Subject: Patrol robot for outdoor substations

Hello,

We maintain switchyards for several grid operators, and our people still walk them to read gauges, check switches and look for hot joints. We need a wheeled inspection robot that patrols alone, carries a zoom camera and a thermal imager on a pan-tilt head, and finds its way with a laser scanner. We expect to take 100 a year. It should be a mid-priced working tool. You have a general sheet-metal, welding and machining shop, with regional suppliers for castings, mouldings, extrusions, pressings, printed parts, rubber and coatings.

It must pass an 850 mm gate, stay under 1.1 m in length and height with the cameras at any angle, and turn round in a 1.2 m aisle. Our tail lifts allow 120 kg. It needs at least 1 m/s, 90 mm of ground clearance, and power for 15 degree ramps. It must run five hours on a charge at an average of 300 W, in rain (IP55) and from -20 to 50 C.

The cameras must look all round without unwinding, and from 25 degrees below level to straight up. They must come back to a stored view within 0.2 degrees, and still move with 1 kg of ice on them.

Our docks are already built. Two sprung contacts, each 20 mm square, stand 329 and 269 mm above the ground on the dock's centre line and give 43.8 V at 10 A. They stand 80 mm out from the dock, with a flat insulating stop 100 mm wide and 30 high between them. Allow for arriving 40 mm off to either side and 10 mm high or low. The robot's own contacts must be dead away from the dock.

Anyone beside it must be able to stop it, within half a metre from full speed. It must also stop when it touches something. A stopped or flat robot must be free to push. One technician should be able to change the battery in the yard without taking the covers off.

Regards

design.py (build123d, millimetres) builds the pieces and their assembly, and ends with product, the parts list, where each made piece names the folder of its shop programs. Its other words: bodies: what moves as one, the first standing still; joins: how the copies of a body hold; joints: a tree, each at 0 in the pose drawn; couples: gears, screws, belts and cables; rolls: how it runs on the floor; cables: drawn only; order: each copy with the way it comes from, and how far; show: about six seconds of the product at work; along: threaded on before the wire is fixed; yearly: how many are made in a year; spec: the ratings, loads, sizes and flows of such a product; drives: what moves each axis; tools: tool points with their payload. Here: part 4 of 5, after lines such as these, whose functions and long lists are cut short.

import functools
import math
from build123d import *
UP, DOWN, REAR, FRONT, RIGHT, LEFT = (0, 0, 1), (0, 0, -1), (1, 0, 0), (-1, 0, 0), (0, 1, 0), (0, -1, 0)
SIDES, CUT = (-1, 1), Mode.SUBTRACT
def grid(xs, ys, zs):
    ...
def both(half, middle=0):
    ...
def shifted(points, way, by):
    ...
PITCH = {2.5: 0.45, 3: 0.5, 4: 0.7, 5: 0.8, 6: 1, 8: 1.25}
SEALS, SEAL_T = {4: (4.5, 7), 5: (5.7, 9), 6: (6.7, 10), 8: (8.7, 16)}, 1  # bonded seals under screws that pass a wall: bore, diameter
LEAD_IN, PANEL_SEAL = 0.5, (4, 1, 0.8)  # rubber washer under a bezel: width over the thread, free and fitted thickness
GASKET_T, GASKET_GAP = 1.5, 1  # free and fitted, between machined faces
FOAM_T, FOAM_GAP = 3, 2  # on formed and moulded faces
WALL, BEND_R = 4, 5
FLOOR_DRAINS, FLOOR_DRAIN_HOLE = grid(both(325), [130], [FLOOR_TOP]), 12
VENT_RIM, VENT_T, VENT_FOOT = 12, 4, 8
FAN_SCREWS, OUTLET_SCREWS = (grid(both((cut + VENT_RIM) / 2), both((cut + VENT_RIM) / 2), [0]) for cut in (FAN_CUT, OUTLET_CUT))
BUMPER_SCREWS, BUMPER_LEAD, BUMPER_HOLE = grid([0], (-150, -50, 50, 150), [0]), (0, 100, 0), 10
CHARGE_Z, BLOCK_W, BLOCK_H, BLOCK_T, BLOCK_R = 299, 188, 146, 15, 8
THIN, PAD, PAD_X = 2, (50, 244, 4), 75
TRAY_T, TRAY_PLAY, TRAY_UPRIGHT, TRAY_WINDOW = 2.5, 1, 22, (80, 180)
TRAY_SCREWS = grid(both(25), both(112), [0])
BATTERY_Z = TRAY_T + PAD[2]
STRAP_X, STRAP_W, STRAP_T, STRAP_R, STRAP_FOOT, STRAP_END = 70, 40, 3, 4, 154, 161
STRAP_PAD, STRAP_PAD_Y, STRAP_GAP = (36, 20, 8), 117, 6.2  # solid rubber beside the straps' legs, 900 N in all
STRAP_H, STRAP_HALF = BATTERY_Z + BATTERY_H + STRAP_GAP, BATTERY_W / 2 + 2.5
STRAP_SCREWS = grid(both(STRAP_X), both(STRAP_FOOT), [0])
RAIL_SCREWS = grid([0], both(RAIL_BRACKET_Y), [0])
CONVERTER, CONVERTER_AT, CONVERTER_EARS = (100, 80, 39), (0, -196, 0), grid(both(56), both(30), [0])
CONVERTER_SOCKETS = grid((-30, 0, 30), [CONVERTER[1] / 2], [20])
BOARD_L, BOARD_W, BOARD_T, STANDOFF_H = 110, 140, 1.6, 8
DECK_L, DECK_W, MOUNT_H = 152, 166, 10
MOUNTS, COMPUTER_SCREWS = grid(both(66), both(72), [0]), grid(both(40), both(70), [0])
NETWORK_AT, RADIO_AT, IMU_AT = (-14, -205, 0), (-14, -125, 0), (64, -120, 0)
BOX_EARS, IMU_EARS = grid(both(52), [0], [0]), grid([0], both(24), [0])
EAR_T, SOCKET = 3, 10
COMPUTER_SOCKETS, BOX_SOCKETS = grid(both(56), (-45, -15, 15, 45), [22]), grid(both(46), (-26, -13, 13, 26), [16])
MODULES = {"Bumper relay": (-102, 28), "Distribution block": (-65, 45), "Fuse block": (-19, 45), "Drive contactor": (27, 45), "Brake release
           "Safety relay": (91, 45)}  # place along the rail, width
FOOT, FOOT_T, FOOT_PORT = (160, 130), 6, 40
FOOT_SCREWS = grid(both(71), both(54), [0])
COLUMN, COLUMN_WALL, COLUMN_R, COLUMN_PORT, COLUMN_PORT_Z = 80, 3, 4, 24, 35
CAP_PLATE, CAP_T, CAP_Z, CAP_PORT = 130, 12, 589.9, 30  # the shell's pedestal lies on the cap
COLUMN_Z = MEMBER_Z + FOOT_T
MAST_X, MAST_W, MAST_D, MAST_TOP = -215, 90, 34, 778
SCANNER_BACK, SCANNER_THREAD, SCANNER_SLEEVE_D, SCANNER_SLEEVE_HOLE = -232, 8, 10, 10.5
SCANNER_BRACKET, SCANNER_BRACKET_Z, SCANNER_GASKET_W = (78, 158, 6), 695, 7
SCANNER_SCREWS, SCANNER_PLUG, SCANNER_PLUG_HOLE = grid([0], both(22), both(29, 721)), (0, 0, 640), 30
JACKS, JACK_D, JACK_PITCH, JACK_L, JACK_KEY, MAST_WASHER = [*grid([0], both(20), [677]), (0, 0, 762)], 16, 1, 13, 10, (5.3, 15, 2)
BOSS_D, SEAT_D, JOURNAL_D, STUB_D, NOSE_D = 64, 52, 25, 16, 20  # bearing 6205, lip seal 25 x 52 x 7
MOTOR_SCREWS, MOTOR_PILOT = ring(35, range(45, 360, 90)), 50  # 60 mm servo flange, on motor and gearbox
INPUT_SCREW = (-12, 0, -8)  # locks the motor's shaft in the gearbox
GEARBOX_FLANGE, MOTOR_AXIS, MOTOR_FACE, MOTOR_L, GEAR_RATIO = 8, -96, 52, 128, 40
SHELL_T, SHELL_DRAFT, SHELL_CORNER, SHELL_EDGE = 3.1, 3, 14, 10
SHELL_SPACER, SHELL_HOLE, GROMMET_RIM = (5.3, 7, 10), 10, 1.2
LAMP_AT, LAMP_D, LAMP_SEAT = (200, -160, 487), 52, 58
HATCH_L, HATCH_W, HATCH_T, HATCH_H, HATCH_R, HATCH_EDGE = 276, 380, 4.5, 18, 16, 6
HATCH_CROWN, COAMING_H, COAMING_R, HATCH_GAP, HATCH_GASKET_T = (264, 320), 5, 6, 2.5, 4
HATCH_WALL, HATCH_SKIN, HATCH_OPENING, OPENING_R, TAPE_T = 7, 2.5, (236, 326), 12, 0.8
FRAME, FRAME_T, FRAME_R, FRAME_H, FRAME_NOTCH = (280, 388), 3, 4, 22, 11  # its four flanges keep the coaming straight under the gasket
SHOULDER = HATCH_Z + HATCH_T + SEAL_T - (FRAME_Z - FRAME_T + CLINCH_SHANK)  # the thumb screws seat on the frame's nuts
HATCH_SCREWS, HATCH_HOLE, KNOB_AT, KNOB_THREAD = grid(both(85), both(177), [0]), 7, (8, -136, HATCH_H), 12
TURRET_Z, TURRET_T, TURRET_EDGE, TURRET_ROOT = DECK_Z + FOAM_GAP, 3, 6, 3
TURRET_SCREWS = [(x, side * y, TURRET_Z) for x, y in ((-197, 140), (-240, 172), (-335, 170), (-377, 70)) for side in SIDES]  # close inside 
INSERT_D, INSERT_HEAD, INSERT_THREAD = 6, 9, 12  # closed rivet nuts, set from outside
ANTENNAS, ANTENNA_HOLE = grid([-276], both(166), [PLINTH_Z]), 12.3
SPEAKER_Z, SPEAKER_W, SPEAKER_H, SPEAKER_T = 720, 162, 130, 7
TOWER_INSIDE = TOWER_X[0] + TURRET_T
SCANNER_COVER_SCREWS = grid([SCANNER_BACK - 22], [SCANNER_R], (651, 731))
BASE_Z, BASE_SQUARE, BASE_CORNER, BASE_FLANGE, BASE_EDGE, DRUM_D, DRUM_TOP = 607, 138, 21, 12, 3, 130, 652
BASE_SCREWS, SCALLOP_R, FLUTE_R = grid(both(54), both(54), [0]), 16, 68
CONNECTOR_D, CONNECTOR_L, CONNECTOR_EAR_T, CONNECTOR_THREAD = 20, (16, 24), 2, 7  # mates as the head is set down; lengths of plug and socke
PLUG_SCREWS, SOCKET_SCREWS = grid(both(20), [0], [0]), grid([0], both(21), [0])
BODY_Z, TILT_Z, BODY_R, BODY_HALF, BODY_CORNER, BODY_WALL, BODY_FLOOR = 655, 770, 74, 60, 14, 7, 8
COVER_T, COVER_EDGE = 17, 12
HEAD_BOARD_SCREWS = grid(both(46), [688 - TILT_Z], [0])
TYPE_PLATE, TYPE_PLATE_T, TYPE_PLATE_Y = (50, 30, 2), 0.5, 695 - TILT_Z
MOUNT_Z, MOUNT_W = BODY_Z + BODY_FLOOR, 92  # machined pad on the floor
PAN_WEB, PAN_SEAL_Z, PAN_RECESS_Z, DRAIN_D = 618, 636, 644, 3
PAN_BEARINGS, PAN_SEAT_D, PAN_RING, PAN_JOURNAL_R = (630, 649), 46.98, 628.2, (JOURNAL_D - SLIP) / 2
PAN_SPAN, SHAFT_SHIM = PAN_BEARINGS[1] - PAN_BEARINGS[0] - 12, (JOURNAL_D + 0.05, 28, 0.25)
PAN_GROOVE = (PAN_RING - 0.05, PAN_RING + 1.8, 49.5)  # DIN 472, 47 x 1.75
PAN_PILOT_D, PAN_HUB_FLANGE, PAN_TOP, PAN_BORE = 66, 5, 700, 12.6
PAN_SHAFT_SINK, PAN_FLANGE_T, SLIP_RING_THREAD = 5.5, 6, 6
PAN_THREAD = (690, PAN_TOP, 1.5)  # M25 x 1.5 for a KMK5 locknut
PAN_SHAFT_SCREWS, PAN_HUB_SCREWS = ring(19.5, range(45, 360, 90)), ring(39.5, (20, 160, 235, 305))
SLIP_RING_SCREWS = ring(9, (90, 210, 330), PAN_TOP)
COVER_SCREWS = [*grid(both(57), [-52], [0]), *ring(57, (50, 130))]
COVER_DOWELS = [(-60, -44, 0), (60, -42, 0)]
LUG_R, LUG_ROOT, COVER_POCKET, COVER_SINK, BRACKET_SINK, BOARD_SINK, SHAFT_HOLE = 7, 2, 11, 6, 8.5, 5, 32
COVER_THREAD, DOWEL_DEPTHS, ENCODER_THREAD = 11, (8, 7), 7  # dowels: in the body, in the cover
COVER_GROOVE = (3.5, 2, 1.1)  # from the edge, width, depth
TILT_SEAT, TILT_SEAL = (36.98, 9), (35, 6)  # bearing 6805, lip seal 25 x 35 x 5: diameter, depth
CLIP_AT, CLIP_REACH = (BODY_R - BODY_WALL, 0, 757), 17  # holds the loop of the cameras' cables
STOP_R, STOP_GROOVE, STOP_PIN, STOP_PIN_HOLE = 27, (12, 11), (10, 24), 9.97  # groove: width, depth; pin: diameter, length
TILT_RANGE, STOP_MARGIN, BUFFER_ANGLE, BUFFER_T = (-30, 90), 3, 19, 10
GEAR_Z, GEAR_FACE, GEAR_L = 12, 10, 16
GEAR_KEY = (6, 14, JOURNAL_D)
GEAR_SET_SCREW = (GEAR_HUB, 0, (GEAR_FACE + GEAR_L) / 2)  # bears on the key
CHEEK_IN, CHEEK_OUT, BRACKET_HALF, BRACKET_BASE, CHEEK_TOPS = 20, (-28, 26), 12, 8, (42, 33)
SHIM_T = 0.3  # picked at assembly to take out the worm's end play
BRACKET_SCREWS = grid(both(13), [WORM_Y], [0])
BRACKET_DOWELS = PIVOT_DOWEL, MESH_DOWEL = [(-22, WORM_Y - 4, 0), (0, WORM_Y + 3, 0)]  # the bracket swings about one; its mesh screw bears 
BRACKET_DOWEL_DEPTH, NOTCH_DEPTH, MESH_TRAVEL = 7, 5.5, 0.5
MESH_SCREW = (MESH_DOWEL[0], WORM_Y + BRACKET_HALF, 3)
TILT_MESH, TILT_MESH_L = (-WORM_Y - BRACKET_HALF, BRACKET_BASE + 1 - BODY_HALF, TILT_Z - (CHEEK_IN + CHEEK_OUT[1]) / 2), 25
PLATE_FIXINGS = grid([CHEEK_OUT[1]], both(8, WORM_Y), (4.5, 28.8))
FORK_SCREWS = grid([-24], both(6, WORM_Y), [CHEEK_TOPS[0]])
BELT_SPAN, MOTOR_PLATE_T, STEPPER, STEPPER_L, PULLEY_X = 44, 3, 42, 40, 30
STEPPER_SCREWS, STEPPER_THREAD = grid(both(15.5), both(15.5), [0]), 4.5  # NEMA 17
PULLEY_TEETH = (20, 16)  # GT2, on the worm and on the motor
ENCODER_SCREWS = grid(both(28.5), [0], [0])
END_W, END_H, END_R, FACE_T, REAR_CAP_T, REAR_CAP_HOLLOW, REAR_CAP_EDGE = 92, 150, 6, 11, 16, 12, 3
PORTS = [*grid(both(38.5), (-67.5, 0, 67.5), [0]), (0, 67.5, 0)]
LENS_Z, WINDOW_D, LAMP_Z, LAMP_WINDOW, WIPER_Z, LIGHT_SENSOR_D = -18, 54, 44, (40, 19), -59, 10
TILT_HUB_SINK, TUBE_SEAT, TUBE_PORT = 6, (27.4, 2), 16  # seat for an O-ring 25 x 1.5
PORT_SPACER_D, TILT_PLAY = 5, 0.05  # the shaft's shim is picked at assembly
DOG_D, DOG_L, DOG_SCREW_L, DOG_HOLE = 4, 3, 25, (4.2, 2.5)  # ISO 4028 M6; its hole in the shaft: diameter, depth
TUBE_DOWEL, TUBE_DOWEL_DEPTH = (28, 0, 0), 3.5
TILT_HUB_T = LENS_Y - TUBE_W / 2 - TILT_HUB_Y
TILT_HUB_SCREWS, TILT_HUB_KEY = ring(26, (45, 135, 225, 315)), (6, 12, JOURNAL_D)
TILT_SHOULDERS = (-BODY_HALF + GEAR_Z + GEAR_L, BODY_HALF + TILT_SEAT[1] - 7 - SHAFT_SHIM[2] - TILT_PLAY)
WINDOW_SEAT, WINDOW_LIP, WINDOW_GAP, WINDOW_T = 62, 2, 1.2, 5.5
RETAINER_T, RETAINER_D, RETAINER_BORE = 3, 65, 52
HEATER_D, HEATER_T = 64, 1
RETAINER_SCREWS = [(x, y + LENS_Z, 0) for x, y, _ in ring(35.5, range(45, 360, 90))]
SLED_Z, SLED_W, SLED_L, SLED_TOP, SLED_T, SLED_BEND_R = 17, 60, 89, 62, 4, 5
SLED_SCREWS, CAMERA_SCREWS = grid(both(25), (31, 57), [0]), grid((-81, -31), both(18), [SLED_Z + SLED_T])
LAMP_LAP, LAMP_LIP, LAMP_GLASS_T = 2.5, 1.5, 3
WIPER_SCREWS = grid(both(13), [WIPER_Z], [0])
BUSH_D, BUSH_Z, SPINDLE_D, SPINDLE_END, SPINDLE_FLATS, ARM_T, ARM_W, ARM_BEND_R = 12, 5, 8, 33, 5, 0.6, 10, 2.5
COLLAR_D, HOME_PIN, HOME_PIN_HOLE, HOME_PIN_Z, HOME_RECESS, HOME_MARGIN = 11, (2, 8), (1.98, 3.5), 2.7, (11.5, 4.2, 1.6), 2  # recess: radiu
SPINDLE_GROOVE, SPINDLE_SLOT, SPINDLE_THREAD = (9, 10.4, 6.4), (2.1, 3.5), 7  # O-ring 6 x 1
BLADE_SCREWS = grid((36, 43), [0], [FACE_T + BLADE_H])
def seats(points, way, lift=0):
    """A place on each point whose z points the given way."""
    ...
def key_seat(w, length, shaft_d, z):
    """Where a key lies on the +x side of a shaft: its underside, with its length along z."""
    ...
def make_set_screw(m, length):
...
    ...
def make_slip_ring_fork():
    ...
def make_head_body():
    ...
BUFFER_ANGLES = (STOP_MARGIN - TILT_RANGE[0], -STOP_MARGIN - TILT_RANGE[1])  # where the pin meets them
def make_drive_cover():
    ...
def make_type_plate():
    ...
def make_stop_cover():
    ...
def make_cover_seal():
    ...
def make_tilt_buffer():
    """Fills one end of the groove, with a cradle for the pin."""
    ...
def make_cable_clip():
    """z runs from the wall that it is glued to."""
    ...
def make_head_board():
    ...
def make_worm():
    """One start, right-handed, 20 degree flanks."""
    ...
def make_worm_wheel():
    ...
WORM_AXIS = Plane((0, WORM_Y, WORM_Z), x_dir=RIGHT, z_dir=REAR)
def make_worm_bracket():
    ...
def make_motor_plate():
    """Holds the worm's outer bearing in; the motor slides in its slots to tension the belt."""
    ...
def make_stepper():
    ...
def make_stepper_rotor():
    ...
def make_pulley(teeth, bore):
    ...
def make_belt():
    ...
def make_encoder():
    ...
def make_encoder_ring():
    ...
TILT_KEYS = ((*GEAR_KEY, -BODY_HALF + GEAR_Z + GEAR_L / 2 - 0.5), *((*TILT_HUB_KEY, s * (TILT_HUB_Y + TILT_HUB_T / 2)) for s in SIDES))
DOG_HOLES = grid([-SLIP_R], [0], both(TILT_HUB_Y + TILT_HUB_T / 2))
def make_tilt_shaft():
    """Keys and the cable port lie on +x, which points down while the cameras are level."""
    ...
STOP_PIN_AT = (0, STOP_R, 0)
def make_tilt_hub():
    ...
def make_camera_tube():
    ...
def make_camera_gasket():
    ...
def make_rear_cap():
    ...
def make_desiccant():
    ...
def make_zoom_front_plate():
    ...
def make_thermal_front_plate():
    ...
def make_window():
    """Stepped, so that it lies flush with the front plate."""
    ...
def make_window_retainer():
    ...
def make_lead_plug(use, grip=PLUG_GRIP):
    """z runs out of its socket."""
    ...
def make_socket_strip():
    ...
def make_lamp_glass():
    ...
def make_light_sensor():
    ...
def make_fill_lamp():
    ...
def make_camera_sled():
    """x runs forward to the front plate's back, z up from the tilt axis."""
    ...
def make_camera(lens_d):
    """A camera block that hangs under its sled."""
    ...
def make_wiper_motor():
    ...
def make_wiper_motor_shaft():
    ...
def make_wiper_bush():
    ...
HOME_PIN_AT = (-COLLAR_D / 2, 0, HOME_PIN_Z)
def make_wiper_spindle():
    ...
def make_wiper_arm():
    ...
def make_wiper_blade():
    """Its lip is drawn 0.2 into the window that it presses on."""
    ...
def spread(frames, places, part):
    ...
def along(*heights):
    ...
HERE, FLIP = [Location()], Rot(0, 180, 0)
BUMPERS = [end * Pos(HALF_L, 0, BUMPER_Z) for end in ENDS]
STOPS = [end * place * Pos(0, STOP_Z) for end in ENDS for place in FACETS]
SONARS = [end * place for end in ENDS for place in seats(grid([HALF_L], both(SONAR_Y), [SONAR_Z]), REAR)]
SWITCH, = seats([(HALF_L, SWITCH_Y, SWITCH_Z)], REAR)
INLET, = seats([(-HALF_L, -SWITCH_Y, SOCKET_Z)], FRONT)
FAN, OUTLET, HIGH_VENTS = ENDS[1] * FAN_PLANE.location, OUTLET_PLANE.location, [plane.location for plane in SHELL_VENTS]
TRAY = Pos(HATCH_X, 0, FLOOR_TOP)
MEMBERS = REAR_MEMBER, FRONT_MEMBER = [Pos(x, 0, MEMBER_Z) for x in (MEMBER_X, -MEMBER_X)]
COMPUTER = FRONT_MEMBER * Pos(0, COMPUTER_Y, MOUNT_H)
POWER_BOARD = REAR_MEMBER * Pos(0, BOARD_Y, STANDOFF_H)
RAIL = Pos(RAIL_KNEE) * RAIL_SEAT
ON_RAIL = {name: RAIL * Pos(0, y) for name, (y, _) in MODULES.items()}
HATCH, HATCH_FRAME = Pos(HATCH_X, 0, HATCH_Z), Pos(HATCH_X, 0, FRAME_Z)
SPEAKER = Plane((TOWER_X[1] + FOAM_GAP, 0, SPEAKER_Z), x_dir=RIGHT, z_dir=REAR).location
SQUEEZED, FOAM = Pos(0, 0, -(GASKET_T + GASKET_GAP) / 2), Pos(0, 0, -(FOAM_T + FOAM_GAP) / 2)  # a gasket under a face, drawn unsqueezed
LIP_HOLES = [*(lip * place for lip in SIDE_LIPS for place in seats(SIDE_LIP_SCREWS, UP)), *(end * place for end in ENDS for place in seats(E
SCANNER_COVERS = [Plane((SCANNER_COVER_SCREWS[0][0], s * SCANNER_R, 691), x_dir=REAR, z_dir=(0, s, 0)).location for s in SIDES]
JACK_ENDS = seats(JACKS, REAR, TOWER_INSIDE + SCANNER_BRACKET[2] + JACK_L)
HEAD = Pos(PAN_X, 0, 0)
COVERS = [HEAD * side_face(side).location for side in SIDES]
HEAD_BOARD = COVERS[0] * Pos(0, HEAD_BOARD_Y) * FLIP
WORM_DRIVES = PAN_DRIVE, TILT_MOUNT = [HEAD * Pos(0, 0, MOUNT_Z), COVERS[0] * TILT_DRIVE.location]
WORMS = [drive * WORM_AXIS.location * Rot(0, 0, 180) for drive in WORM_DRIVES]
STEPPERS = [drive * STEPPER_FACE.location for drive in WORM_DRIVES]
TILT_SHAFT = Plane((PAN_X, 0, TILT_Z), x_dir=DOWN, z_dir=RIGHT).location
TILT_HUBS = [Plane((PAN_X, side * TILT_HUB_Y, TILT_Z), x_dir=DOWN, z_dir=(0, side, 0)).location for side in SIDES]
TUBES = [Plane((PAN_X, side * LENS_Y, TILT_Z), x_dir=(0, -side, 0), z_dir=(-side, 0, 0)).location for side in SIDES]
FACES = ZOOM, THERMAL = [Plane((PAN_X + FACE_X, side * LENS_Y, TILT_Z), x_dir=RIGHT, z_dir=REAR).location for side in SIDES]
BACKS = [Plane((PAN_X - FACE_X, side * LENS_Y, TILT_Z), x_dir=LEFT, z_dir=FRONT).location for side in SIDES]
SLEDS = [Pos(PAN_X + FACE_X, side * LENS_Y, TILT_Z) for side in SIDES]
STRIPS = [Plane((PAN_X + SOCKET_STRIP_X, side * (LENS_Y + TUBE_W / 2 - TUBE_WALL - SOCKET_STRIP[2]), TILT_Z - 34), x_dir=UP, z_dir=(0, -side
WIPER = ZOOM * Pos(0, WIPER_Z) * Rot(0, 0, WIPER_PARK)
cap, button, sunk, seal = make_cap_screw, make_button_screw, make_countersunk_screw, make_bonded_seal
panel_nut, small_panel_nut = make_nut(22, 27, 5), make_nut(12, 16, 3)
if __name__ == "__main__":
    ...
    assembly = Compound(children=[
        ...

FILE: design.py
        *spread(SONARS, HERE, make_panel_fitting(18, 25, 6, 36, 14)),  # Ultrasonic sensor
        *spread(SONARS, along(-WALL - 4), make_nut(18, 24, 4)),  # Sensor nut
        SWITCH * make_panel_fitting(22, 33, 9, 36, 18),  # Main switch-1
        INLET * make_panel_fitting(22, 30, 14, 26, 16),  # Charging socket-1
        FAN * Pos(0, 0, GASKET_GAP) * SQUEEZED * make_fan_gasket(),  # Fan gasket-1
        OUTLET * Pos(0, 0, GASKET_GAP) * SQUEEZED * make_vent_gasket(),  # Vent gasket-1
        FAN * make_filter_fan(),  # Filter fan-1
        OUTLET * make_outlet_filter(),  # Outlet filter-1
        *spread([FAN * Pos(p) for p in FAN_SCREWS] + [OUTLET * Pos(p) for p in OUTLET_SCREWS], along(VENT_T), button(4, 10)),  # Vent screw, locking patch
        *spread(HERE, seats(FLOOR_DRAINS, UP), make_floor_drain()),  # Floor drain
        *spread([*STOPS, SWITCH, INLET, Pos(LAMP_AT) * Pos(0, 0, WALL - SHELL_T)], along(-WALL - 5), panel_nut),  # Panel nut
        *spread([*STOPS, SWITCH, INLET, Pos(LAMP_AT)], HERE, make_panel_seal(22)),  # Panel seal
        *spread(SONARS, HERE, make_panel_seal(18)),  # Sensor seal
        *spread(seats(ANTENNAS, UP), HERE, make_panel_seal(12)),  # Small panel seal
        *spread(seats(ANTENNAS, UP), along(-TURRET_T - 3), small_panel_nut),  # Small panel nut
        *spread(BUMPERS, HERE, make_bumper()),  # Bumper
        *spread(BUMPERS, seats(BUMPER_SCREWS, FRONT, WALL), seal(6)),  # Bumper screw seal
        *spread(BUMPERS, seats(BUMPER_SCREWS, FRONT, WALL + SEAL_T), cap(6, 16)),  # Bumper screw, thread lock

        TRAY * make_battery_tray(),  # Battery tray-1
        *spread([TRAY], seats(TRAY_SCREWS, UP, TRAY_T), button(6, 12)),  # Battery tray screw, thread lock
        *spread([TRAY], [Pos(x, 0, TRAY_T) for x in both(PAD_X)], make_battery_pad()),  # Battery pad
        TRAY * Pos(0, 0, BATTERY_Z) * make_battery(),  # Battery-1
        *spread([TRAY], [Pos(x, 0) for x in both(STRAP_X)], make_battery_strap()),  # Battery strap
        *spread([TRAY], [Pos(p) for p in grid(both(STRAP_X), both(STRAP_PAD_Y), [STRAP_H - (STRAP_PAD[2] + STRAP_GAP) / 2])], make_strap_pad()),  # Strap pad
        *spread([TRAY], seats(STRAP_SCREWS, UP, STRAP_T), cap(6, 12)),  # Strap screw, thread lock
        *spread(MEMBERS, HERE, make_foot_plate()),  # Foot plate
        *spread(MEMBERS, seats(FOOT_SCREWS, UP, FOOT_T), cap(6, 16)),  # Foot screw, thread lock
        HEAD * Pos(0, 0, COLUMN_Z) * make_column_tube(),  # Column tube-1
        *spread([HEAD], [place for side in SIDES for place in seats([(0, side * COLUMN / 2, COLUMN_Z + COLUMN_PORT_Z)], (0, side, 0))], make_grommet(COLUMN_PORT, 18, COLUMN_WALL)),  # Column grommet
        HEAD * Pos(0, 0, CAP_Z) * make_column_cap(),  # Column cap-1
        HEAD * Pos(0, 0, CAP_Z + CAP_T) * make_head_socket(),  # Head socket-1
        *spread([HEAD], seats(SOCKET_SCREWS, UP, CAP_Z + CAP_T + CONNECTOR_EAR_T), button(3, 8)),  # Socket screw
        Pos(MAST_X, 0, 0) * make_scanner_mast(),  # Scanner mast-1
        RAIL * make_din_rail(),  # DIN rail-1
        *spread([RAIL], seats(RAIL_SCREWS, UP, 1), button(4, 6)),  # Rail screw, thread lock
        ON_RAIL["Bumper relay"] * make_rail_module(MODULES["Bumper relay"][1]),  # Bumper relay-1
        ON_RAIL["Distribution block"] * make_rail_module(MODULES["Distribution block"][1]),  # Distribution block-1
        ON_RAIL["Fuse block"] * make_rail_module(MODULES["Fuse block"][1]),  # Fuse block-1
        ON_RAIL["Drive contactor"] * make_rail_module(MODULES["Drive contactor"][1]),  # Drive contactor-1
        ON_RAIL["Brake release"] * make_rail_module(MODULES["Brake release"][1], 16),  # Brake release-1
        ON_RAIL["Safety relay"] * make_rail_module(MODULES["Safety relay"][1]),  # Safety relay-1
        REAR_MEMBER * Pos(CONVERTER_AT) * make_case(*CONVERTER, CONVERTER_EARS, CONVERTER_SOCKETS, 9),  # DC converter-1
        *spread([REAR_MEMBER], seats(CONVERTER_THREADS, UP, EAR_T), cap(4, 8)),  # Converter screw, thread lock
        *spread([REAR_MEMBER], seats(BOARD_POSTS, UP), make_standoff()),  # Board standoff
        POWER_BOARD * make_power_board(),  # Power board-1
        *spread([REAR_MEMBER], seats(BOARD_POSTS, UP, STANDOFF_H + BOARD_T), cap(3, 6)),  # Board screw
        *spread([COMPUTER], seats(MOUNTS, UP, -MOUNT_H), make_rubber_mount()),  # Rubber mount
        COMPUTER * make_computer_tray(),  # Computer tray-1
        *spread([COMPUTER], seats(MOUNTS, UP, WALL), cap(4, 8)),  # Tray screw
        COMPUTER * Pos(0, 0, WALL) * make_case(112, 126, 48, COMPUTER_SCREWS, COMPUTER_SOCKETS, 11),  # Computer-1
        *spread([COMPUTER], seats(COMPUTER_SCREWS, UP, WALL + EAR_T), cap(4, 8)),  # Computer screw, thread lock
        FRONT_MEMBER * Pos(NETWORK_AT) * make_case(92, 66, 28, BOX_EARS, BOX_SOCKETS),  # Ethernet switch-1
        FRONT_MEMBER * Pos(RADIO_AT) * make_case(92, 66, 28, BOX_EARS, BOX_SOCKETS[:4], 7),  # Radio-1
        FRONT_MEMBER * Pos(IMU_AT) * make_case(30, 36, 22, IMU_EARS, [(15, 0, 12)]),  # Inertial unit-1
        *spread([FRONT_MEMBER], seats(FRONT_THREADS[len(MOUNTS):], UP, EAR_T), cap(4, 8)),  # Case screw, thread lock

        make_shell_seal(),  # Shell seal-1
        *spread(LIP_HOLES, HERE, make_washer(*SHELL_SPACER)),  # Shell spacer
        make_shell(),  # Shell-1
        *spread(HERE, [place for points, way in SHELL_SCREWS for place in seats(points, way)], make_shell_grommet()),  # Shell grommet
        *spread(LIP_HOLES, along(SHELL_SPACER[2]), button(5, 20)),  # Shell screw, locking patch
        *spread(HIGH_VENTS, [Pos(0, 0, FOAM_GAP) * FOAM], make_shell_vent_gasket()),  # Shell vent gasket
        *spread(HIGH_VENTS, HERE, make_shell_vent()),  # Shell vent
        HATCH_FRAME * make_frame_tape(),  # Frame tape-1
        HATCH_FRAME * make_hatch_frame(),  # Hatch frame-1
        *spread([HATCH_FRAME], seats(HATCH_SCREWS, DOWN, FRAME_T), make_clinch_nut(5)),  # Frame nut
        HATCH * Pos(0, 0, -(HATCH_GASKET_T + HATCH_GAP) / 2) * make_hatch_gasket(),  # Hatch gasket-1
        HATCH * make_hatch(),  # Hatch-1
        HATCH * Pos(KNOB_AT) * make_hatch_knob(),  # Hatch knob-1
        *spread([HATCH], seats([KNOB_AT], DOWN, HATCH_SKIN), seal(5)),  # Knob screw seal
        *spread([HATCH], seats([KNOB_AT], DOWN, HATCH_SKIN + SEAL_T), button(5, 12)),  # Knob screw
        *spread([HATCH], seats(HATCH_SCREWS, UP, HATCH_T), seal(6)),  # Thumb screw seal
        *spread([HATCH], seats(HATCH_SCREWS, UP, HATCH_T + SEAL_T), make_thumb_screw()),  # Thumb screw
        Pos(LAMP_AT) * make_lamp_base(),  # Status lamp-1
        Pos(LAMP_AT) * Pos(0, 0, 11) * make_lamp_dome(),  # Status lamp dome-1
        MICROPHONE.location * make_panel_fitting(10, 15, 7, 20, 6),  # Microphone-1
        MICROPHONE.location * make_panel_seal(10),  # Microphone seal-1
        MICROPHONE.location * Pos(0, 0, -SHELL_T - 3) * make_nut(10, 13, 3),  # Microphone nut-1
        Pos(0, 0, TURRET_Z) * FOAM * make_turret_gasket(),  # Turret gasket-1
        make_turret(),  # Turret-1
        *spread(HERE, INSERTS, make_insert()),  # Turret insert
        *spread(HERE, seats(TURRET_SCREWS, DOWN, FOAM_GAP + SHELL_T), button(4, 12)),  # Turret screw
        *spread(HERE, [Pos(p) for p in ANTENNAS], make_antenna_plug()),  # Antenna base
        *spread(HERE, seats(ANTENNAS, UP), make_antenna()),  # Antenna
        Plane((TOWER_INSIDE, 0, SCANNER_BRACKET_Z), x_dir=RIGHT, z_dir=REAR).location * make_scanner_bracket(),  # Scanner bracket-1
        *spread(HERE, seats(SCANNER_SCREWS, REAR, SCANNER_BACK), make_washer(6.4, SCANNER_SLEEVE_D, TOWER_INSIDE - SCANNER_BACK)),  # Scanner sleeve
        Plane((SCANNER_BACK - 0.6, 0, SCANNER_BRACKET_Z), x_dir=RIGHT, z_dir=REAR).location * make_scanner_gasket(),  # Scanner gasket-1
        make_scanner(),  # Laser scanner-1
        make_scanner_window(),  # Laser scanner window-1
        *spread(SCANNER_COVERS, HERE, make_scanner_cover()),  # Scanner side cover
        *spread(SCANNER_COVERS, seats(grid([0], both(40), [2]), UP), button(5, 10)),  # Side cover screw
        *spread(HERE, seats(SCANNER_SCREWS, REAR, TOWER_INSIDE + SCANNER_BRACKET[2]), sunk(6, 20)),  # Scanner screw, thread lock
        *spread(JACK_ENDS, HERE, make_jack_screw()),  # Jack screw, thread lock
        *spread(JACK_ENDS, HERE, make_washer(*MAST_WASHER)),  # Mast washer
        *spread(JACK_ENDS, along(MAST_WASHER[2]), button(5, 20)),  # Mast screw, thread lock
        SPEAKER * FOAM * make_speaker_gasket(),  # Speaker gasket-1
        SPEAKER * make_loudspeaker(),  # Loudspeaker-1
        *spread([SPEAKER], seats(SPEAKER_HOLES, UP, SPEAKER_T), button(4, 16)),  # Speaker screw

        *spread([HEAD], seats(BASE_SCREWS, UP, CAP_Z + CAP_T), make_head_spacer()),  # Head spacer
        HEAD * Pos(0, 0, BASE_Z) * FOAM * make_base_gasket(),  # Base gasket-1
        HEAD * make_pan_base(),  # Pan base-1
        *spread([HEAD], seats(BASE_SCREWS, UP, BASE_Z + BASE_FLANGE), seal(8)),  # Base bolt seal
        *spread([HEAD], seats(BASE_SCREWS, UP, BASE_Z + BASE_FLANGE + SEAL_T), make_bolt(8, 30)),  # Base bolt, locking patch
        HEAD * Pos(0, 0, PAN_SEAL_Z - 0.5) * make_lip_seal(60, 75, 8),  # Pan seal-1
        HEAD * make_pan_shaft(),  # Pan shaft-1
        *spread([HEAD], seats(PAN_SHAFT_SCREWS, DOWN, -BASE_Z - PAN_SHAFT_SINK), cap(5, 12)),  # Pan shaft screw, thread lock
        HEAD * Pos(0, 0, BASE_Z) * make_head_plug(),  # Head plug-1
        HEAD * Pos(0, 0, BASE_Z) * make_slip_ring_plug(),  # Slip ring plug-1
        *spread([HEAD], seats(PLUG_SCREWS, DOWN, CONNECTOR_EAR_T - BASE_Z), button(3, 8)),  # Plug screw
        HEAD * make_pan_hub(),  # Pan hub-1
        *spread([HEAD], along(*PAN_BEARINGS), make_bearing_ring(6005, False)),  # Pan bearing outer ring
        *spread([HEAD], along(*PAN_BEARINGS), make_bearing_ring(6005, True)),  # Pan bearing inner ring
        HEAD * Pos(0, 0, PAN_BEARINGS[0] + 12) * make_bearing_spacer(),  # Bearing spacer-1
        HEAD * Pos(0, 0, PAN_BEARINGS[0] + 12) * make_inner_spacer(),  # Inner spacer-1
        HEAD * Pos(0, 0, PAN_BEARINGS[1] - SHAFT_SHIM[2]) * make_washer(*SHAFT_SHIM),  # Pan shim-1
        HEAD * Pos(0, 0, PAN_RING) * make_retaining_ring(PAN_SEAT_D, PAN_GROOVE[2], 1.75),  # Pan retaining ring-1
        *spread([HEAD], seats(PAN_HUB_SCREWS, DOWN, PAN_HUB_FLANGE - BODY_Z), cap(5, 12)),  # Pan hub screw, thread lock
        PAN_DRIVE * Pos(0, 0, GEAR_Z + GEAR_L) * make_locknut(),  # Locknut-1
        HEAD * Pos(0, 0, PAN_TOP) * make_slip_ring(),  # Slip ring-1
        HEAD * Pos(0, 0, PAN_TOP) * make_slip_ring_rotor(),  # Slip ring rotor-1
        *spread([HEAD], seats(SLIP_RING_SCREWS, UP, 2), cap(2.5, 6)),  # Slip ring screw
        PAN_DRIVE * Pos(0, 0, CHEEK_TOPS[0]) * make_slip_ring_fork(),  # Slip ring fork-1
        *spread([PAN_DRIVE], seats(FORK_SCREWS, UP, THIN), cap(3, 8)),  # Fork screw
        HEAD * make_head_body(),  # Head body-1
        HEAD * Plane(CLIP_AT, x_dir=RIGHT, z_dir=FRONT).location * make_cable_clip(),  # Cable clip-1
        COVERS[0] * make_drive_cover(),  # Drive cover-1
        COVERS[0] * Pos(0, TYPE_PLATE_Y, COVER_T - TYPE_PLATE_T) * make_type_plate(),  # Type plate-1
        COVERS[1] * make_stop_cover(),  # Stop cover-1
        *spread(COVERS, along(COVER_GROOVE[2] / 2), make_cover_seal()),  # Cover O-ring

        *spread(COVERS, seats(COVER_SCREWS, UP, COVER_T - COVER_SINK), seal(4)),  # Cover screw seal
        *spread(COVERS, seats(COVER_SCREWS, UP, COVER_T - COVER_SINK + SEAL_T), cap(4, 20)),  # Cover screw
        *spread(COVERS, seats(COVER_DOWELS, UP, -DOWEL_DEPTHS[0]), make_dowel(4, 12)),  # Cover dowel
        *spread(COVERS, along(TILT_SEAT[1] - 7), make_bearing_ring(6805, False)),  # Tilt bearing outer ring
        *spread(COVERS, along(TILT_SEAT[1] - 7), make_bearing_ring(6805, True)),  # Tilt bearing inner ring
        *spread(COVERS, along(COVER_T - TILT_SEAL[1]), make_lip_seal(JOURNAL_D, TILT_SEAL[0], 5)),  # Tilt seal
        *spread([COVERS[1] * Pos(0, 0, COVER_T - STOP_GROOVE[1])], [Rot(0, 0, BUFFER_ANGLES[0]), Rot(0, 0, BUFFER_ANGLES[1]) * Pos(0, 0, BUFFER_T) * Rot(180, 0, 0)], make_tilt_buffer()),  # Tilt buffer
        HEAD_BOARD * make_head_board(),  # Head board-1
        *spread(COVERS[:1], seats(HEAD_BOARD_SCREWS, UP, COVER_T - BOARD_SINK), seal(4)),  # Head board screw seal
        *spread(COVERS[:1], seats(HEAD_BOARD_SCREWS, UP, COVER_T - BOARD_SINK + SEAL_T), cap(4, 20)),  # Head board screw, thread lock
        *spread(COVERS[:1], seats(HEAD_BOARD_SCREWS, DOWN, BOARD_T), make_nut(4)),  # Head board nut

        *spread(WORM_DRIVES, HERE, make_encoder()),  # Encoder
        *spread(WORM_DRIVES, HERE, make_encoder_ring()),  # Encoder ring
        *spread(WORM_DRIVES, seats(ENCODER_SCREWS, UP, 2), cap(3, 8)),  # Encoder screw
        *spread(WORM_DRIVES, along(GEAR_Z), make_worm_wheel()),  # Worm wheel
        *spread(WORM_DRIVES, [key_seat(*GEAR_KEY, PAN_KEY_Z - MOUNT_Z).location], make_key(*GEAR_KEY[:2])),  # Worm wheel key
        *spread(WORM_DRIVES, seats(shifted([GEAR_SET_SCREW], UP, GEAR_Z), REAR), make_set_screw(4, 5)),  # Worm wheel set screw, thread lock
        *spread(WORM_DRIVES, seats(BRACKET_DOWELS, UP, -BRACKET_DOWEL_DEPTH), make_dowel(4, 12)),  # Bracket dowel
        *spread(WORM_DRIVES, HERE, make_worm_bracket()),  # Worm bracket
        *spread([PAN_DRIVE], seats([(0, MESH_DOWEL[1] + 2, MESH_SCREW[2])], RIGHT, 8), make_set_screw(3, 8)),  # Mesh screw, thread lock
        *spread([HEAD], seats([TILT_MESH], FRONT, TILT_MESH_L), make_set_screw(5, TILT_MESH_L)),  # Tilt mesh screw, thread lock
        *spread([PAN_DRIVE], seats(BRACKET_SCREWS, DOWN, BODY_FLOOR + PAN_HUB_FLANGE), cap(5, 20)),  # Pan bracket screw, thread lock
        *spread([TILT_MOUNT], seats(BRACKET_SCREWS, DOWN, COVER_T - BRACKET_SINK), seal(5)),  # Tilt bracket screw seal
        *spread([TILT_MOUNT], seats(BRACKET_SCREWS, DOWN, COVER_T - BRACKET_SINK + SEAL_T), cap(5, 16)),  # Tilt bracket screw, thread lock
        *spread(WORMS, HERE, make_worm()),  # Worm
        *spread(WORMS, along(-CHEEK_IN - 6 - SHIM_T), make_washer(13, 19, SHIM_T)),  # Worm shim
        *spread(WORMS, along(-CHEEK_IN - 6, CHEEK_IN), make_bearing_ring(698, False)),  # Worm bearing outer ring
        *spread(WORMS, along(-CHEEK_IN - 6, CHEEK_IN), make_bearing_ring(698, True)),  # Worm bearing inner ring
        *spread(STEPPERS, HERE, make_motor_plate()),  # Motor plate
        *spread(WORM_DRIVES, seats(PLATE_FIXINGS, REAR, MOTOR_PLATE_T), cap(3, 8)),  # Motor plate screw, thread lock
        *spread(STEPPERS, HERE, make_stepper()),  # Stepper motor
        *spread(STEPPERS, HERE, make_stepper_rotor()),  # Stepper motor rotor
        *spread(STEPPERS, seats(STEPPER_SCREWS, UP, MOTOR_PLATE_T), cap(3, 6)),  # Stepper screw, thread lock
        *spread(WORMS, along(PULLEY_X), make_pulley(PULLEY_TEETH[0], 6)),  # Worm pulley
        *spread(STEPPERS, along(PULLEY_X - CHEEK_OUT[1]), make_pulley(PULLEY_TEETH[1], 5)),  # Motor pulley
        *spread(WORMS, seats([(7.5, 0, PULLEY_X + 3)], REAR), make_set_screw(3, 5)),  # Worm pulley set screw, thread lock
        *spread(STEPPERS, seats([(7, 0, PULLEY_X + 3 - CHEEK_OUT[1])], REAR), make_set_screw(3, 5)),  # Motor pulley set screw, thread lock
        *spread(WORM_DRIVES, [WORM_AXIS.offset(PULLEY_X + 6.5).location], make_belt()),  # Belt

        TILT_SHAFT * make_tilt_shaft(),  # Tilt shaft-1
        TILT_SHAFT * Pos(0, 0, TILT_SHOULDERS[1]) * make_washer(*SHAFT_SHIM),  # Tilt shim-1
        *spread([TILT_SHAFT], seats([(14, 0, 0)], REAR), make_cable_bush()),  # Cable bush
        *spread([TILT_SHAFT], [key_seat(*key).location for key in TILT_KEYS[1:]], make_key(*TILT_HUB_KEY[:2])),  # Tilt hub key
        *spread(TILT_HUBS, HERE, make_tilt_hub()),  # Tilt hub
        *spread([TILT_SHAFT], seats(DOG_HOLES, FRONT, DOG_SCREW_L - DOG_HOLE[1]), make_dog_screw(6)),  # Tilt hub set screw, thread lock
        *spread(TILT_HUBS, seats(TILT_HUB_SCREWS, DOWN, -TILT_HUB_SINK), cap(4, 12)),  # Tilt hub screw, thread lock
        *spread(TILT_HUBS, seats([TUBE_DOWEL], UP, TILT_HUB_T + TUBE_DOWEL_DEPTH - 12.5), make_dowel(4, 12)),  # Tube dowel
        TILT_HUBS[1] * Pos(STOP_PIN_AT) * Pos(0, 0, TILT_HUB_T - STOP_PIN[1]) * make_dowel(*STOP_PIN),  # Tilt stop pin-1
        *spread(TUBES, HERE, make_camera_tube()),  # Camera tube
        *spread(TILT_HUBS, along(TILT_HUB_T + TUBE_SEAT[1] / 2), make_o_ring(JOURNAL_D, 1.5)),  # Tube O-ring
        *spread(FACES + BACKS, [SQUEEZED], make_camera_gasket()),  # Camera gasket
        *spread(FACES + BACKS, seats(PORTS, DOWN), make_washer(3.2, PORT_SPACER_D, GASKET_GAP)),  # Gasket spacer
        ZOOM * make_zoom_front_plate(),  # Zoom front plate-1
        THERMAL * make_thermal_front_plate(),  # Thermal front plate-1
        *spread(FACES, seats(PORTS, UP, FACE_T), sunk(3, 20)),  # Front plate screw
        *spread(BACKS, HERE, make_rear_cap()),  # Rear cap
        *spread(BACKS, along(REAR_CAP_HOLLOW), make_desiccant()),  # Desiccant
        *spread(BACKS, seats(PORTS, UP, REAR_CAP_T), sunk(3, 25)),  # Rear cap screw
        *spread(FACES, [Pos(0, LENS_Z, FACE_T - WINDOW_LIP - WINDOW_GAP / 2)], make_o_ring(59, 1.5)),  # Window O-ring
        ZOOM * Pos(0, LENS_Z) * make_window(),  # Zoom window-1
        THERMAL * Pos(0, LENS_Z) * make_window(),  # Thermal window-1
        *spread(FACES, HERE, make_window_retainer()),  # Window retainer
        *spread(FACES, seats(RETAINER_SCREWS, DOWN, RETAINER_T), cap(3, 8)),  # Retainer screw
        *spread(FACES, [Pos(0, LENS_Z, -RETAINER_T - HEATER_T)], make_washer(RETAINER_BORE, HEATER_D, HEATER_T)),  # Window heater
        *spread(STRIPS, HERE, make_socket_strip()),  # Socket strip
        *spread(STRIPS, HERE, make_lead_plug("camera")),  # Camera plug
        STRIPS[0] * make_lead_plug("wiper"),  # Wiper plug-1
        *spread(STRIPS, HERE, make_lead_plug("light")),  # Two-way plug
        ZOOM * Pos(0, LAMP_Z, FACE_T - LAMP_LIP) * make_lamp_glass(),  # Lamp glass-1
        ZOOM * Pos(0, 0, -SLED_T) * make_fill_lamp(),  # Fill lamp-1
        THERMAL * Pos(0, LAMP_Z) * make_light_sensor(),  # Light sensor-1
        *spread(SLEDS, HERE, make_camera_sled()),  # Camera sled
        *spread([ZOOM], seats(SLED_SCREWS, DOWN, SLED_T + THIN), cap(3, 12)),  # Zoom sled screw
        *spread([THERMAL], seats(SLED_SCREWS, DOWN, SLED_T), cap(3, 10)),  # Thermal sled screw
        SLEDS[0] * make_camera(48),  # Zoom camera-1
        SLEDS[1] * make_camera(44),  # Thermal imager-1
        *spread(SLEDS, seats(CAMERA_SCREWS, UP), cap(3, 10)),  # Camera screw
        ZOOM * Pos(0, WIPER_Z) * make_wiper_motor(),  # Wiper motor-1
        WIPER * make_wiper_motor_shaft(),  # Wiper motor shaft-1
        *spread([ZOOM], seats(WIPER_SCREWS, DOWN, THIN), cap(3, 8)),  # Wiper motor screw
        WIPER * Pos(0, 0, BUSH_Z) * make_wiper_bush(),  # Wiper bush-1
        WIPER * make_wiper_spindle(),  # Wiper spindle-1
        *spread([WIPER], seats([HOME_PIN_AT], FRONT, -HOME_PIN_HOLE[1]), make_dowel(*HOME_PIN)),  # Wiper stop pin
        WIPER * Pos(0, 0, sum(SPINDLE_GROOVE[:2]) / 2) * make_o_ring(6, 1),  # Spindle O-ring-1
        WIPER * make_wiper_arm(),  # Wiper arm-1
        WIPER * make_wiper_blade(),  # Wiper blade-1
        *spread([WIPER], seats(BLADE_SCREWS, UP, ARM_T), button(3, 5)),  # Blade screw, thread lock
        WIPER * Pos(0, 0, SPINDLE_END + ARM_T) * make_washer(3.2, 7, 0.5),  # Wiper washer-1
        WIPER * Pos(0, 0, SPINDLE_END + ARM_T + 0.5) * button(3, 6),  # Wiper screw, thread lock-1
    ])


# ================================================================ product
def copies(name, *numbers):
    return [f"{name}-{n}" for n in numbers or (1,)]


def every(name, count):
    return copies(name, *range(1, count + 1))


def share(name, unit, each=1):
    """The copies that belong to one of several like units, counted from 1."""
    return copies(name, *range((unit - 1) * each + 1, unit * each + 1))


def ones(*names, unit=1):
    return [f"{name}-{unit}" for name in names]


def made(material, finish, **more):
    return {"material": material, "finish": finish, **more}


def bought(name, finish, material, grams, *threads, **more):
    return {"bought": name, "finish": finish, "material": material, "grams": grams, **({"threads": sum(threads, [])} if threads else {}), **more}


def thread(points, way, d, length, pitch=0, male=False):
    """Threads that run from the points into a face that looks the given way."""
    return [{"male": male, "d": d, "pitch": pitch or PITCH[d], "from": list(p), "to": list(q)} for p, q in zip(points, shifted(points, way, -length))]


def barrel(d, pitch, length):
    return thread([(0, 0, 0)], UP, d, length, pitch, True)


def thin_nut(d, pitch, high, grams):
    return bought(f"panel nut M{d} x {pitch}", "stainless steel", "stainless steel 304", grams, thread([(0, 0, 0)], DOWN, d, high, pitch))


SHEET, BAR, STAINLESS, STEEL = "aluminium 5052-H32", "aluminium 6061-T6", "stainless steel 304", "steel C45"
BLACK, WHITE, BARE, DARK = "#161718 paint", "#eceeed paint", "aluminium", "#141414 plastic"
MADE = {
    "Floor": made(SHEET, BLACK), "Side plate": made(SHEET, BLACK), "Rear wall": made(SHEET, BLACK), "Front wall": made(SHEET, BLACK),
    "Side lip": made(SHEET, BLACK), "End lip": made(SHEET, BLACK), "Rear cross member": made(SHEET, BLACK), "Front cross member": made(SHEET, BLACK),
    "Driver shelf": made(SHEET, BLACK), "Battery tray": made(SHEET, BARE), "Battery strap": made(SHEET, BARE), "Battery pad": made("rubber EPDM", "black rubber"),
    "Computer tray": made(SHEET, BARE), "Foot plate": made(BAR, BARE), "Column tube": made("aluminium 6063-T6", BARE), "Column cap": made(BAR, BARE),
    "Scanner mast": made(SHEET, BARE), "Charging block": made("acetal (POM)", DARK), "Block gasket": made("foam", "black rubber"),
    "Charging plate": made("copper", "copper"), "Power board": made("FR4", "green plastic"), "Head board": made("FR4", "green plastic"),
    "Bearing housing": made(BAR, BARE), "Axle": made("alloy steel 42CrMo4", "zinc steel"), "Coupling": made("alloy steel 42CrMo4", "blackened steel"),
    "Wheel hub": made(STEEL, "zinc steel"), "Hub cap": made(BAR, BLACK),
    "Shell": made("ASA", WHITE), "Turret": made("HDPE", "#eceeed plastic"), "Hatch": made(BAR, BLACK), "Hatch frame": made(SHEET, BARE),
    "Hatch gasket": made("foam", "black rubber"), "Hatch knob": made("acetal (POM)", DARK),
    "Head spacer": made(BAR, BARE), "Base gasket": made("foam", "#d8d8d4 rubber"), "Pan base": made(BAR, WHITE),
    "Pan shaft": made("stainless steel 303", "stainless steel", threads=thread([(0, 0, PAN_TOP)], UP, JOURNAL_D, PAN_TOP - PAN_THREAD[0], PAN_THREAD[2], True)),
    "Pan hub": made(BAR, BARE), "Bearing spacer": made(BAR, BARE), "Slip ring fork": made(SHEET, BARE), "Head body": made("aluminium A356", WHITE),
    "Drive cover": made(BAR, WHITE), "Stop cover": made(BAR, WHITE), "Tilt buffer": made("rubber EPDM", "black rubber"),
    "Worm": made("alloy steel 42CrMo4", "steel"), "Worm bracket": made(BAR, BARE), "Motor plate": made(SHEET, BARE),
    "Tilt shaft": made("stainless steel 303", "stainless steel"), "Tilt hub": made(BAR, WHITE), "Camera tube": made("aluminium 6063-T6", WHITE),
    "Camera gasket": made("foam", "#cfcdc4 rubber"), "Zoom front plate": made(BAR, WHITE), "Thermal front plate": made(BAR, WHITE), "Rear cap": made(BAR, WHITE),
    "Window retainer": made(BAR, "#141414 metal"), "Camera sled": made(SHEET, BARE), "Wiper bush": made("acetal (POM)", "white plastic"),
    "Wiper spindle": made("stainless steel 303", "stainless steel"), "Wiper arm": made("stainless spring steel 301", "stainless steel", flexible=True),
    **{f"{use} gasket": made("foam", "#d8d8d4 rubber") for use in ("Turret", "Scanner", "Speaker")},
    "Scanner bracket": made(BAR, BARE), "Strap pad": made("rubber EPDM", "black rubber"), "Rail bracket": made(SHEET, BLACK),
    "Type plate": made(SHEET, BARE), **{f"{use} gasket": made("foam", "black rubber") for use in ("Vent", "Fan", "Shell vent")},
    "Ledge": made(SHEET, BLACK), "Box plate": made(SHEET, BLACK), "Box rib": made(SHEET, BARE), "Inner spacer": made(BAR, BARE)}

# Screws and nuts are stainless A2. Thread lock is of medium strength, and seals the threads that pass a wall.
# Screws that have neither thread lock nor a lock nut are bought with a nylon locking patch.
STANDARD = {
    "ISO4762 M2.5x6": ["Slip ring screw"], "ISO4762 M3x6": ["Board screw", "Stepper screw, thread lock"],
    "ISO4762 M3x8": ["Fork screw", "Encoder screw", "Motor plate screw, thread lock", "Retainer screw", "Wiper motor screw"],
    "ISO4762 M3x10": ["Thermal sled screw", "Camera screw"], "ISO4762 M3x12": ["Zoom sled screw"],
    "ISO4762 M4x8": ["Driver screw, thread lock", "Tray screw", "Computer screw, thread lock", "Case screw, thread lock", "Converter screw, thread lock"],
    "ISO4762 M4x12": ["Tilt hub screw, thread lock"],
    "ISO4762 M4x16": ["Block screw, thread lock"], "ISO4762 M4x20": ["Cover screw", "Head board screw, thread lock"],
    "ISO4762 M5x12": ["Pan shaft screw, thread lock", "Pan hub screw, thread lock"],
    "ISO4762 M5x16": ["Gearbox screw, thread lock", "Motor screw, thread lock", "Wheel screw, thread lock", "Tilt bracket screw, thread lock"],
    "ISO4762 M5x20": ["Pan bracket screw, thread lock"],
    "ISO4762 M6x12": ["Strap screw, thread lock"], "ISO4762 M6x16": ["Housing screw, thread lock", "Bumper screw, thread lock", "Foot screw, thread lock"],
    "ISO4762 M6x20": ["Handle screw"], "ISO10642 M6x20": ["Scanner screw, thread lock"], "ISO4762 M8x20": ["Axle screw, thread lock"],
    "ISO7380 M3x5": ["Blade screw, thread lock"], "ISO7380 M3x6": ["Wiper screw, thread lock"], "ISO7380 M4x6": ["Rail screw, thread lock"],
    "ISO7380 M5x10": ["Side cover screw"], "ISO7380 M5x12": ["Knob screw"], "ISO7380 M5x20": ["Shell screw, locking patch", "Mast screw, thread lock"],
    "ISO4026 M5x25": ["Tilt mesh screw, thread lock"], "ISO7380 M6x12": ["Battery tray screw, thread lock"],
    "ISO10642 M3x20": ["Front plate screw"], "ISO10642 M3x25": ["Rear cap screw"], "ISO10642 M5x30": ["Plate screw, thread lock"],
    "ISO4017 M8x16": ["Rim bolt, thread lock"], "ISO4017 M8x30": ["Base bolt, locking patch"], "ISO7089 M3": ["Wiper washer"],
    "ISO4032 M4": ["Head board nut"], "ISO7040 M5": ["Plate nut"], "ISO7040 M6": ["Handle nut"], "ISO4032 M8": ["Rim nut"],
    "ISO4026 M3x5": ["Worm pulley set screw, thread lock", "Motor pulley set screw, thread lock"], "ISO4026 M3x8": ["Mesh screw, thread lock"],
    "ISO4026 M4x5": ["Input set screw, thread lock", "Worm wheel set screw, thread lock"], "ISO4026 M5x8": ["Coupling set screw, thread lock"], "ISO7380 M3x8": ["Plug screw", "Socket screw"],
    "ISO7380 M4x10": ["Vent screw, locking patch"], "ISO7380 M4x12": ["Turret screw"], "ISO7380 M4x16": ["Speaker screw"],
    "CLINCH M5": ["Lip nut", "Frame nut"], "CLINCH M6": ["Floor nut", "Foot nut"],
    "ISO2338 2x8": ["Wiper stop pin"], "ISO2338 4x12": ["Cover dowel", "Bracket dowel", "Tube dowel"], "ISO2338 10x24": ["Tilt stop pin"],
    "ORING 61x1.5": ["Housing O-ring"], "ORING 59x1.5": ["Window O-ring"], "ORING 25x1.5": ["Tube O-ring"], "ORING 8x1.5": ["Contact O-ring"], "ORING 6x1": ["Spindle O-ring"],
    **{f"BEARING {number}": [f"{use} bearing outer ring", f"{use} bearing inner ring"] for use, number in (("Axle", 6205), ("Pan", 6005), ("Tilt", 6805), ("Worm", 698))}}

SERVO = "brushless servo motor 60 mm, 36 V 400 W, 1.27 N m at 3000 rpm, with 2500-line encoder and spring-applied brake of 0.8 to 0.95 N m (24 V 7 W)"
GEARBOX = f"right-angle planetary gearbox, size 60, {GEAR_RATIO}:1, 40 N m rated, 80 N m peak"
STEPPER_MOTOR, ENCODER = "stepper motor NEMA 17, 40 mm, 1.5 A, 0.45 N m", "absolute ring encoder, 14 bit, SSI (RS-422), 5 V, 25 mm bore"
SLIP_RING, WIPER_MOTOR = "capsule slip ring 12.5 mm, 18 ways of 2 A, with 100 Mbit Ethernet", "DC gear motor 16 mm, 24 V 2 W, 20 rpm, 0.25 N m, with encoder and suppressor"
STOP, LAMP = "emergency stop switch 22 mm, 40 mm mushroom, two NC contacts, IP65", "LED dome lamp 50 mm, 24 V 2 W, IP67"
SCANNER, ANTENNA = "laser scanner SICK LMS511, 190 degrees, 80 m, 24 V 22 W, 55 W heater, IP67", "whip antenna 2.4 and 5 GHz on a bulkhead socket"
RIM, SILVER = "split steel rim 6 x 3.5 inch", "#b9bdc4 paint"
UNITS = {
    "Axle retaining ring": bought("internal circlip DIN 472 52 x 2", "blackened steel", "spring steel", 9, flexible=True),
    "Pan retaining ring": bought("internal circlip DIN 472 47 x 1.75", "blackened steel", "spring steel", 7, flexible=True),
    "Axle seal": bought("lip seal 25 x 52 x 7, NBR", "black rubber", "rubber NBR", 18),
    "Pan seal": bought("lip seal 60 x 75 x 8, NBR", "black rubber", "rubber NBR", 20),
    "Tilt seal": bought("lip seal 25 x 35 x 5, NBR", "black rubber", "rubber NBR", 4),
    "Cover O-ring": bought("O-ring 185 x 1.5, EPDM", "black rubber", "rubber EPDM", 1.3),
    "Shell seal": bought("self-adhesive EPDM V-strip 11 x 10, for gaps of 1.2 to 9 mm", "black rubber", "rubber EPDM", 48, flexible=True),
    "Frame tape": bought("double-sided acrylic foam tape, 0.8 mm, die cut", "#77797b rubber", "foam", 14),
    "Block sleeve": bought("spacer sleeve 4.3 x 6 x 12", "stainless steel", STAINLESS, 1.3), "Contact sleeve": bought("spacer sleeve 5.3 x 8 x 15", "brass", "brass C360", 3.6),
    "Gasket spacer": bought("spacer washer 3.2 x 5 x 1", "stainless steel", STAINLESS, 0.09), "Shell spacer": bought("spacer sleeve 5.3 x 7 x 10", "stainless steel", STAINLESS, 1.3),
    "Shell grommet": bought("rubber grommet for a 10 mm hole in a 3 mm wall, bore 6.8", "#9a9c9b rubber", "rubber EPDM", 0.4),
    "Scanner sleeve": bought("spacer sleeve 6.4 x 10 x 7", "stainless steel", STAINLESS, 2.6), "Mast washer": bought("thick washer DIN 7349 M5", "stainless steel", STAINLESS, 2.4),
    "Jack screw, thread lock": bought("hollow adjusting screw M16 x 1 x 13, 10 mm hexagon through", "stainless steel", STAINLESS, 12, barrel(JACK_D, JACK_PITCH, JACK_L)),
    "Worm shim": bought("shim ring DIN 988 13 x 19 x 0.3", "steel", "steel DC01", 0.35), "Cable clip": bought("adhesive stand-off cable clip, 12 mm", "white plastic", "PA6", 1.2),
    **{f"{use} seal": bought("self-centring bonded seal M{}, {} x {} x 1, stainless with NBR lip".format(m, *SEALS[m]), "stainless steel", STAINLESS, round(SEALS[m][1] ** 2 / 300, 2))
       for use, m in (("Housing screw", 6), ("Handle screw", 6), ("Bumper screw", 6), ("Thumb screw", 6), ("Knob screw", 5), ("Base bolt", 8), ("Cover screw", 4),
                      ("Head board screw", 4), ("Tilt bracket screw", 5))},
    "Coupling key": bought("parallel key DIN 6885 A 5 x 5 x 25", "steel", STEEL, 4.7), "Hub key": bought("parallel key DIN 6885 A 6 x 6 x 22", "steel", STEEL, 5.8),
    "Worm wheel key": bought("parallel key DIN 6885 A 6 x 6 x 14", "steel", STEEL, 4), "Tilt hub key": bought("parallel key DIN 6885 A 6 x 6 x 12", "steel", STEEL, 3),
    "Locknut": bought("self-locking nut KMK5, M25 x 1.5", "steel", STEEL, 36, thread([(0, 0, 0)], DOWN, JOURNAL_D, 9, PAN_THREAD[2])),
    "Gearbox": bought(GEARBOX, BARE, BAR, 1250, thread([tuple(MOTOR_PLANE.from_local_coords(p)) for p in MOTOR_SCREWS], RIGHT, 5, 12)),
    "Gearbox output": bought(GEARBOX, "steel", STEEL, 400), "Gearbox input": bought(GEARBOX, "steel", STEEL, 100, thread([INPUT_SCREW], FRONT, 4, 5)),
    "Wheel motor": bought(SERVO, BLACK, BAR, 1300), "Wheel motor rotor": bought(SERVO, "steel", STEEL, 400),
    "Servo driver": bought("servo driver 24 to 60 V, 15 A, 30 A peak, CAN, separate 24 V 2.5 W logic supply, two-channel safe torque off, forward and reverse enable inputs", "#23364f paint", BAR, 320),
    "Outer rim": bought(RIM + ", valve half", SILVER, "steel DC01", 600), "Inner rim": bought(RIM + ", plain half", SILVER, "steel DC01", 600),
    "Tyre": bought("pneumatic tyre 13 x 5.00-6, stud tread, with tube", "#1d1d1f rubber", "rubber NR", 1900),
    "Tyre valve": bought("tyre valve TR13 with cap", "black rubber", "rubber EPDM", 8),
    "Ring lug": bought("crimp ring lug M5, 2.5 mm2", "brass", "copper", 3),
    "Dock sensor": bought("plunger switch M8, sealed, 24 V 1 A", "stainless steel", STAINLESS, 12, thread([(0, 0, BLOCK_T)], UP, 8, BLOCK_T, male=True)),
    "Emergency stop": bought(STOP, DARK, "PA6-GF30", 45, barrel(22, 1.5, 16)), "Emergency stop button": bought(STOP, "#e8503c plastic", "PC", 12),
    "Handle": bought("bridge handle, 94 mm centres", DARK, "PA6-GF30", 30),
    "Ultrasonic sensor": bought("ultrasonic range sensor M18, 24 V 0.5 W, 1.5 m, IP67", "#77736c metal", STAINLESS, 45, barrel(18, 1, 36)),
    "Main switch": bought("latching push switch 22 mm, 48 V 10 A, IP67", "stainless steel", STAINLESS, 50, barrel(22, 1.5, 36)),
    "Charging socket": bought("charging socket 22 mm, two poles, 60 V 20 A, with cap, IP67", DARK, "PA6-GF30", 35, barrel(22, 1.5, 26)),
    "Filter fan": bought("filter fan for a 125 mm cut-out, 24 V 10 W, 60 m3/h through its outlets, with rain hood, IP55", DARK, "ASA", 400),
    "Shell vent": bought("round snap-in louvre vent with filter mat, for a 45 mm hole, IP55", "#eceeed plastic", "ASA", 14),
    "Outlet filter": bought("outlet filter for a 92 mm cut-out, IP55", DARK, "ASA", 70),
    "Floor drain": bought("duckbill drain grommet for a 12 mm hole", "black rubber", "rubber EPDM", 1.3),
    "Microphone": bought("microphone M10 with preamplifier, IP65", DARK, BAR, 10, barrel(10, 1, 20)),
    "Sensor nut": thin_nut(18, 1, 4, 6), "Panel nut": thin_nut(22, 1.5, 5, 9), "Small panel nut": thin_nut(12, 1, 3, 3), "Microphone nut": thin_nut(10, 1, 3, 2),
    **{name: bought(f"sealing washer {d} x {d + PANEL_SEAL[0]} x 1, EPDM", "black rubber", "rubber EPDM", round(d / 160, 2))
       for name, d in (("Panel seal", 22), ("Sensor seal", 18), ("Small panel seal", 12), ("Microphone seal", 10))},
    "Column grommet": bought("rubber grommet for a 24 mm hole", "black rubber", "rubber EPDM", 2), "Cable bush": bought("cable bush 13.5 mm", DARK, "PA6", 0.3),
    "Bumper": bought("safety bumper 400 mm with switching strip, on an aluminium base", "#1b1b1b rubber", "rubber EPDM", 520, thread(BUMPER_SCREWS, FRONT, 6, 14)),
    "Battery": bought("self-heating lithium iron phosphate battery 38.4 V 50 Ah, with protection board, 150 W heating foil and 60 A fuse; charges up to 55 C, discharges up to 60 C",
                      "#2b4a78 paint", SHEET, 18200),
    "DIN rail": bought("top-hat rail 35 x 7.5", "zinc steel", "galvanised steel DX51D", 84),
    "Fuse block": bought("rail fuse block 80 V with a through terminal for minus: 50 A for the drives, 10 A for the controls, 15 A for charging, 2 A slow for precharging",
                         "#c9c9c4 plastic", "PA6 V0", 165),
    "Distribution block": bought("two-pole rail distribution block 100 A, a plus bar and a minus bar", "#c9c9c4 plastic", "PA6 V0", 110),
    "Bumper relay": bought("safety edge relay 24 V 2 W for two switching strips with 8.2 k ends, a monitored output for each, automatic reset", "#e3c01c plastic", "PA6 V0", 130),
    "Drive contactor": bought("rail contactor 63 A 60 V DC, two poles in series and a mirror contact, 24 V coil with suppressor", "#c9c9c4 plastic", "PA6 V0", 290),
    "Brake release": bought("rail key switch, two changeover contacts and one NC, 24 V 6 A", "#c9c9c4 plastic", "PA6 V0", 70),
    "Safety relay": bought("two-channel safety relay 24 V 2 W for stop buttons, four NO contacts of 6 A, monitored reset", "#e3c01c plastic", "PA6 V0", 230),
    "DC converter": bought("potted DC-DC converter on a base plate, 30 to 60 V in, 24 V 360 W out", "#8e9296 paint", "aluminium A380", 510),
    "Board standoff": bought("hexagon standoff M3 x 8, male and female", "brass", "brass C360", 2, barrel(3, 0.5, 6), thread([(0, 0, STANDOFF_H)], UP, 3, 6)),
    "Rubber mount": bought("rubber mount 15 x 10, M4 male and female", "black rubber", "rubber NR", 6, barrel(4, 0.7, 6), thread([(0, 0, MOUNT_H)], UP, 4, 5)),
    "Computer": bought("fanless computer 24 V 25 W, with CAN, audio and Ethernet", "#55595e paint", BAR, 1100),
    "Ethernet switch": bought("Ethernet switch, five ports, two with PoE, 24 V 3 W", "#2f5d8a paint", "steel DC01", 230),
    "Radio": bought("wireless bridge 802.11n, 24 V 6 W, two antenna sockets", BARE, BAR, 210),
    "Inertial unit": bought("inertial measuring unit 24 V 0.5 W, CAN", "#c8621e paint", BAR, 50),
    "Turret insert": bought("closed-end blind rivet nut M4, knurled, with a 2 mm spacer head", "stainless steel", STAINLESS, 2.6, thread([(0, 0, FOAM_GAP)], UP, 4, INSERT_THREAD), set=True),
    "Thumb screw": bought("knurled shoulder screw M5, shoulder 6 x 14", "#4a4b4d metal", STAINLESS, 30, thread([(0, 0, -SHOULDER)], UP, 5, 7, male=True)),
    "Status lamp": bought(LAMP, DARK, "PC", 40, barrel(22, 1.5, 22)), "Status lamp dome": bought(LAMP, "#fbfff0 plastic", "PC", 10),
    "Antenna base": bought(ANTENNA, "chrome", "brass C360", 45, barrel(12, 1, 16)), "Antenna": bought(ANTENNA, "white plastic", "ASA", 25),
    "Laser scanner": bought(SCANNER, "#b8b3a4 paint", "aluminium A380", 3400, thread(shifted(SCANNER_SCREWS, REAR, SCANNER_BACK), REAR, 6, SCANNER_THREAD),
                            *(thread([(x, s * y, z) for x, y, z in SCANNER_COVER_SCREWS], (0, s, 0), 5, 10) for s in SIDES)),
    "Laser scanner window": bought(SCANNER, "#2c2622 plastic", "PC", 250),
    "Scanner side cover": bought("side cover of the LMS511", "#463e3a plastic", "PC", 10),
    "Loudspeaker": bought("weatherproof loudspeaker with amplifier, 24 V 15 W", DARK, "ASA", 650),
    "Slip ring": bought(SLIP_RING, DARK, "PA6-GF30", 12), "Slip ring rotor": bought(SLIP_RING, "brass", "PA6-GF30", 3),
    "Encoder": bought(ENCODER, DARK, BAR, 25), "Encoder ring": bought(ENCODER, "steel", STAINLESS, 25),
    "Worm wheel": bought("throated worm wheel, module 1, 60 teeth, for a 14 mm right-hand worm, bronze CuSn12, bored 25 H7 with keyway", "bronze", "phosphor bronze", 250,
                         thread([GEAR_SET_SCREW], REAR, 4, 4.7)),
    "Tilt hub set screw, thread lock": bought("dog point set screw ISO 4028 M6 x 25", "stainless steel", STAINLESS, 4, barrel(6, 1, DOG_SCREW_L - DOG_L)),
    **{f"{use} shim": bought("shim ring 25 x 28 x 0.25", "steel", "steel DC01", 0.25) for use in ("Pan", "Tilt")},
    "Slip ring plug": bought("keyed micro plug 11 mm, 18 ways of 2 A", DARK, "PA6-GF30", 2),
    "Socket strip": bought("self-adhesive holder with three keyed in-line sockets, 1.25 mm pitch, 1 A", DARK, "PA6", 5),
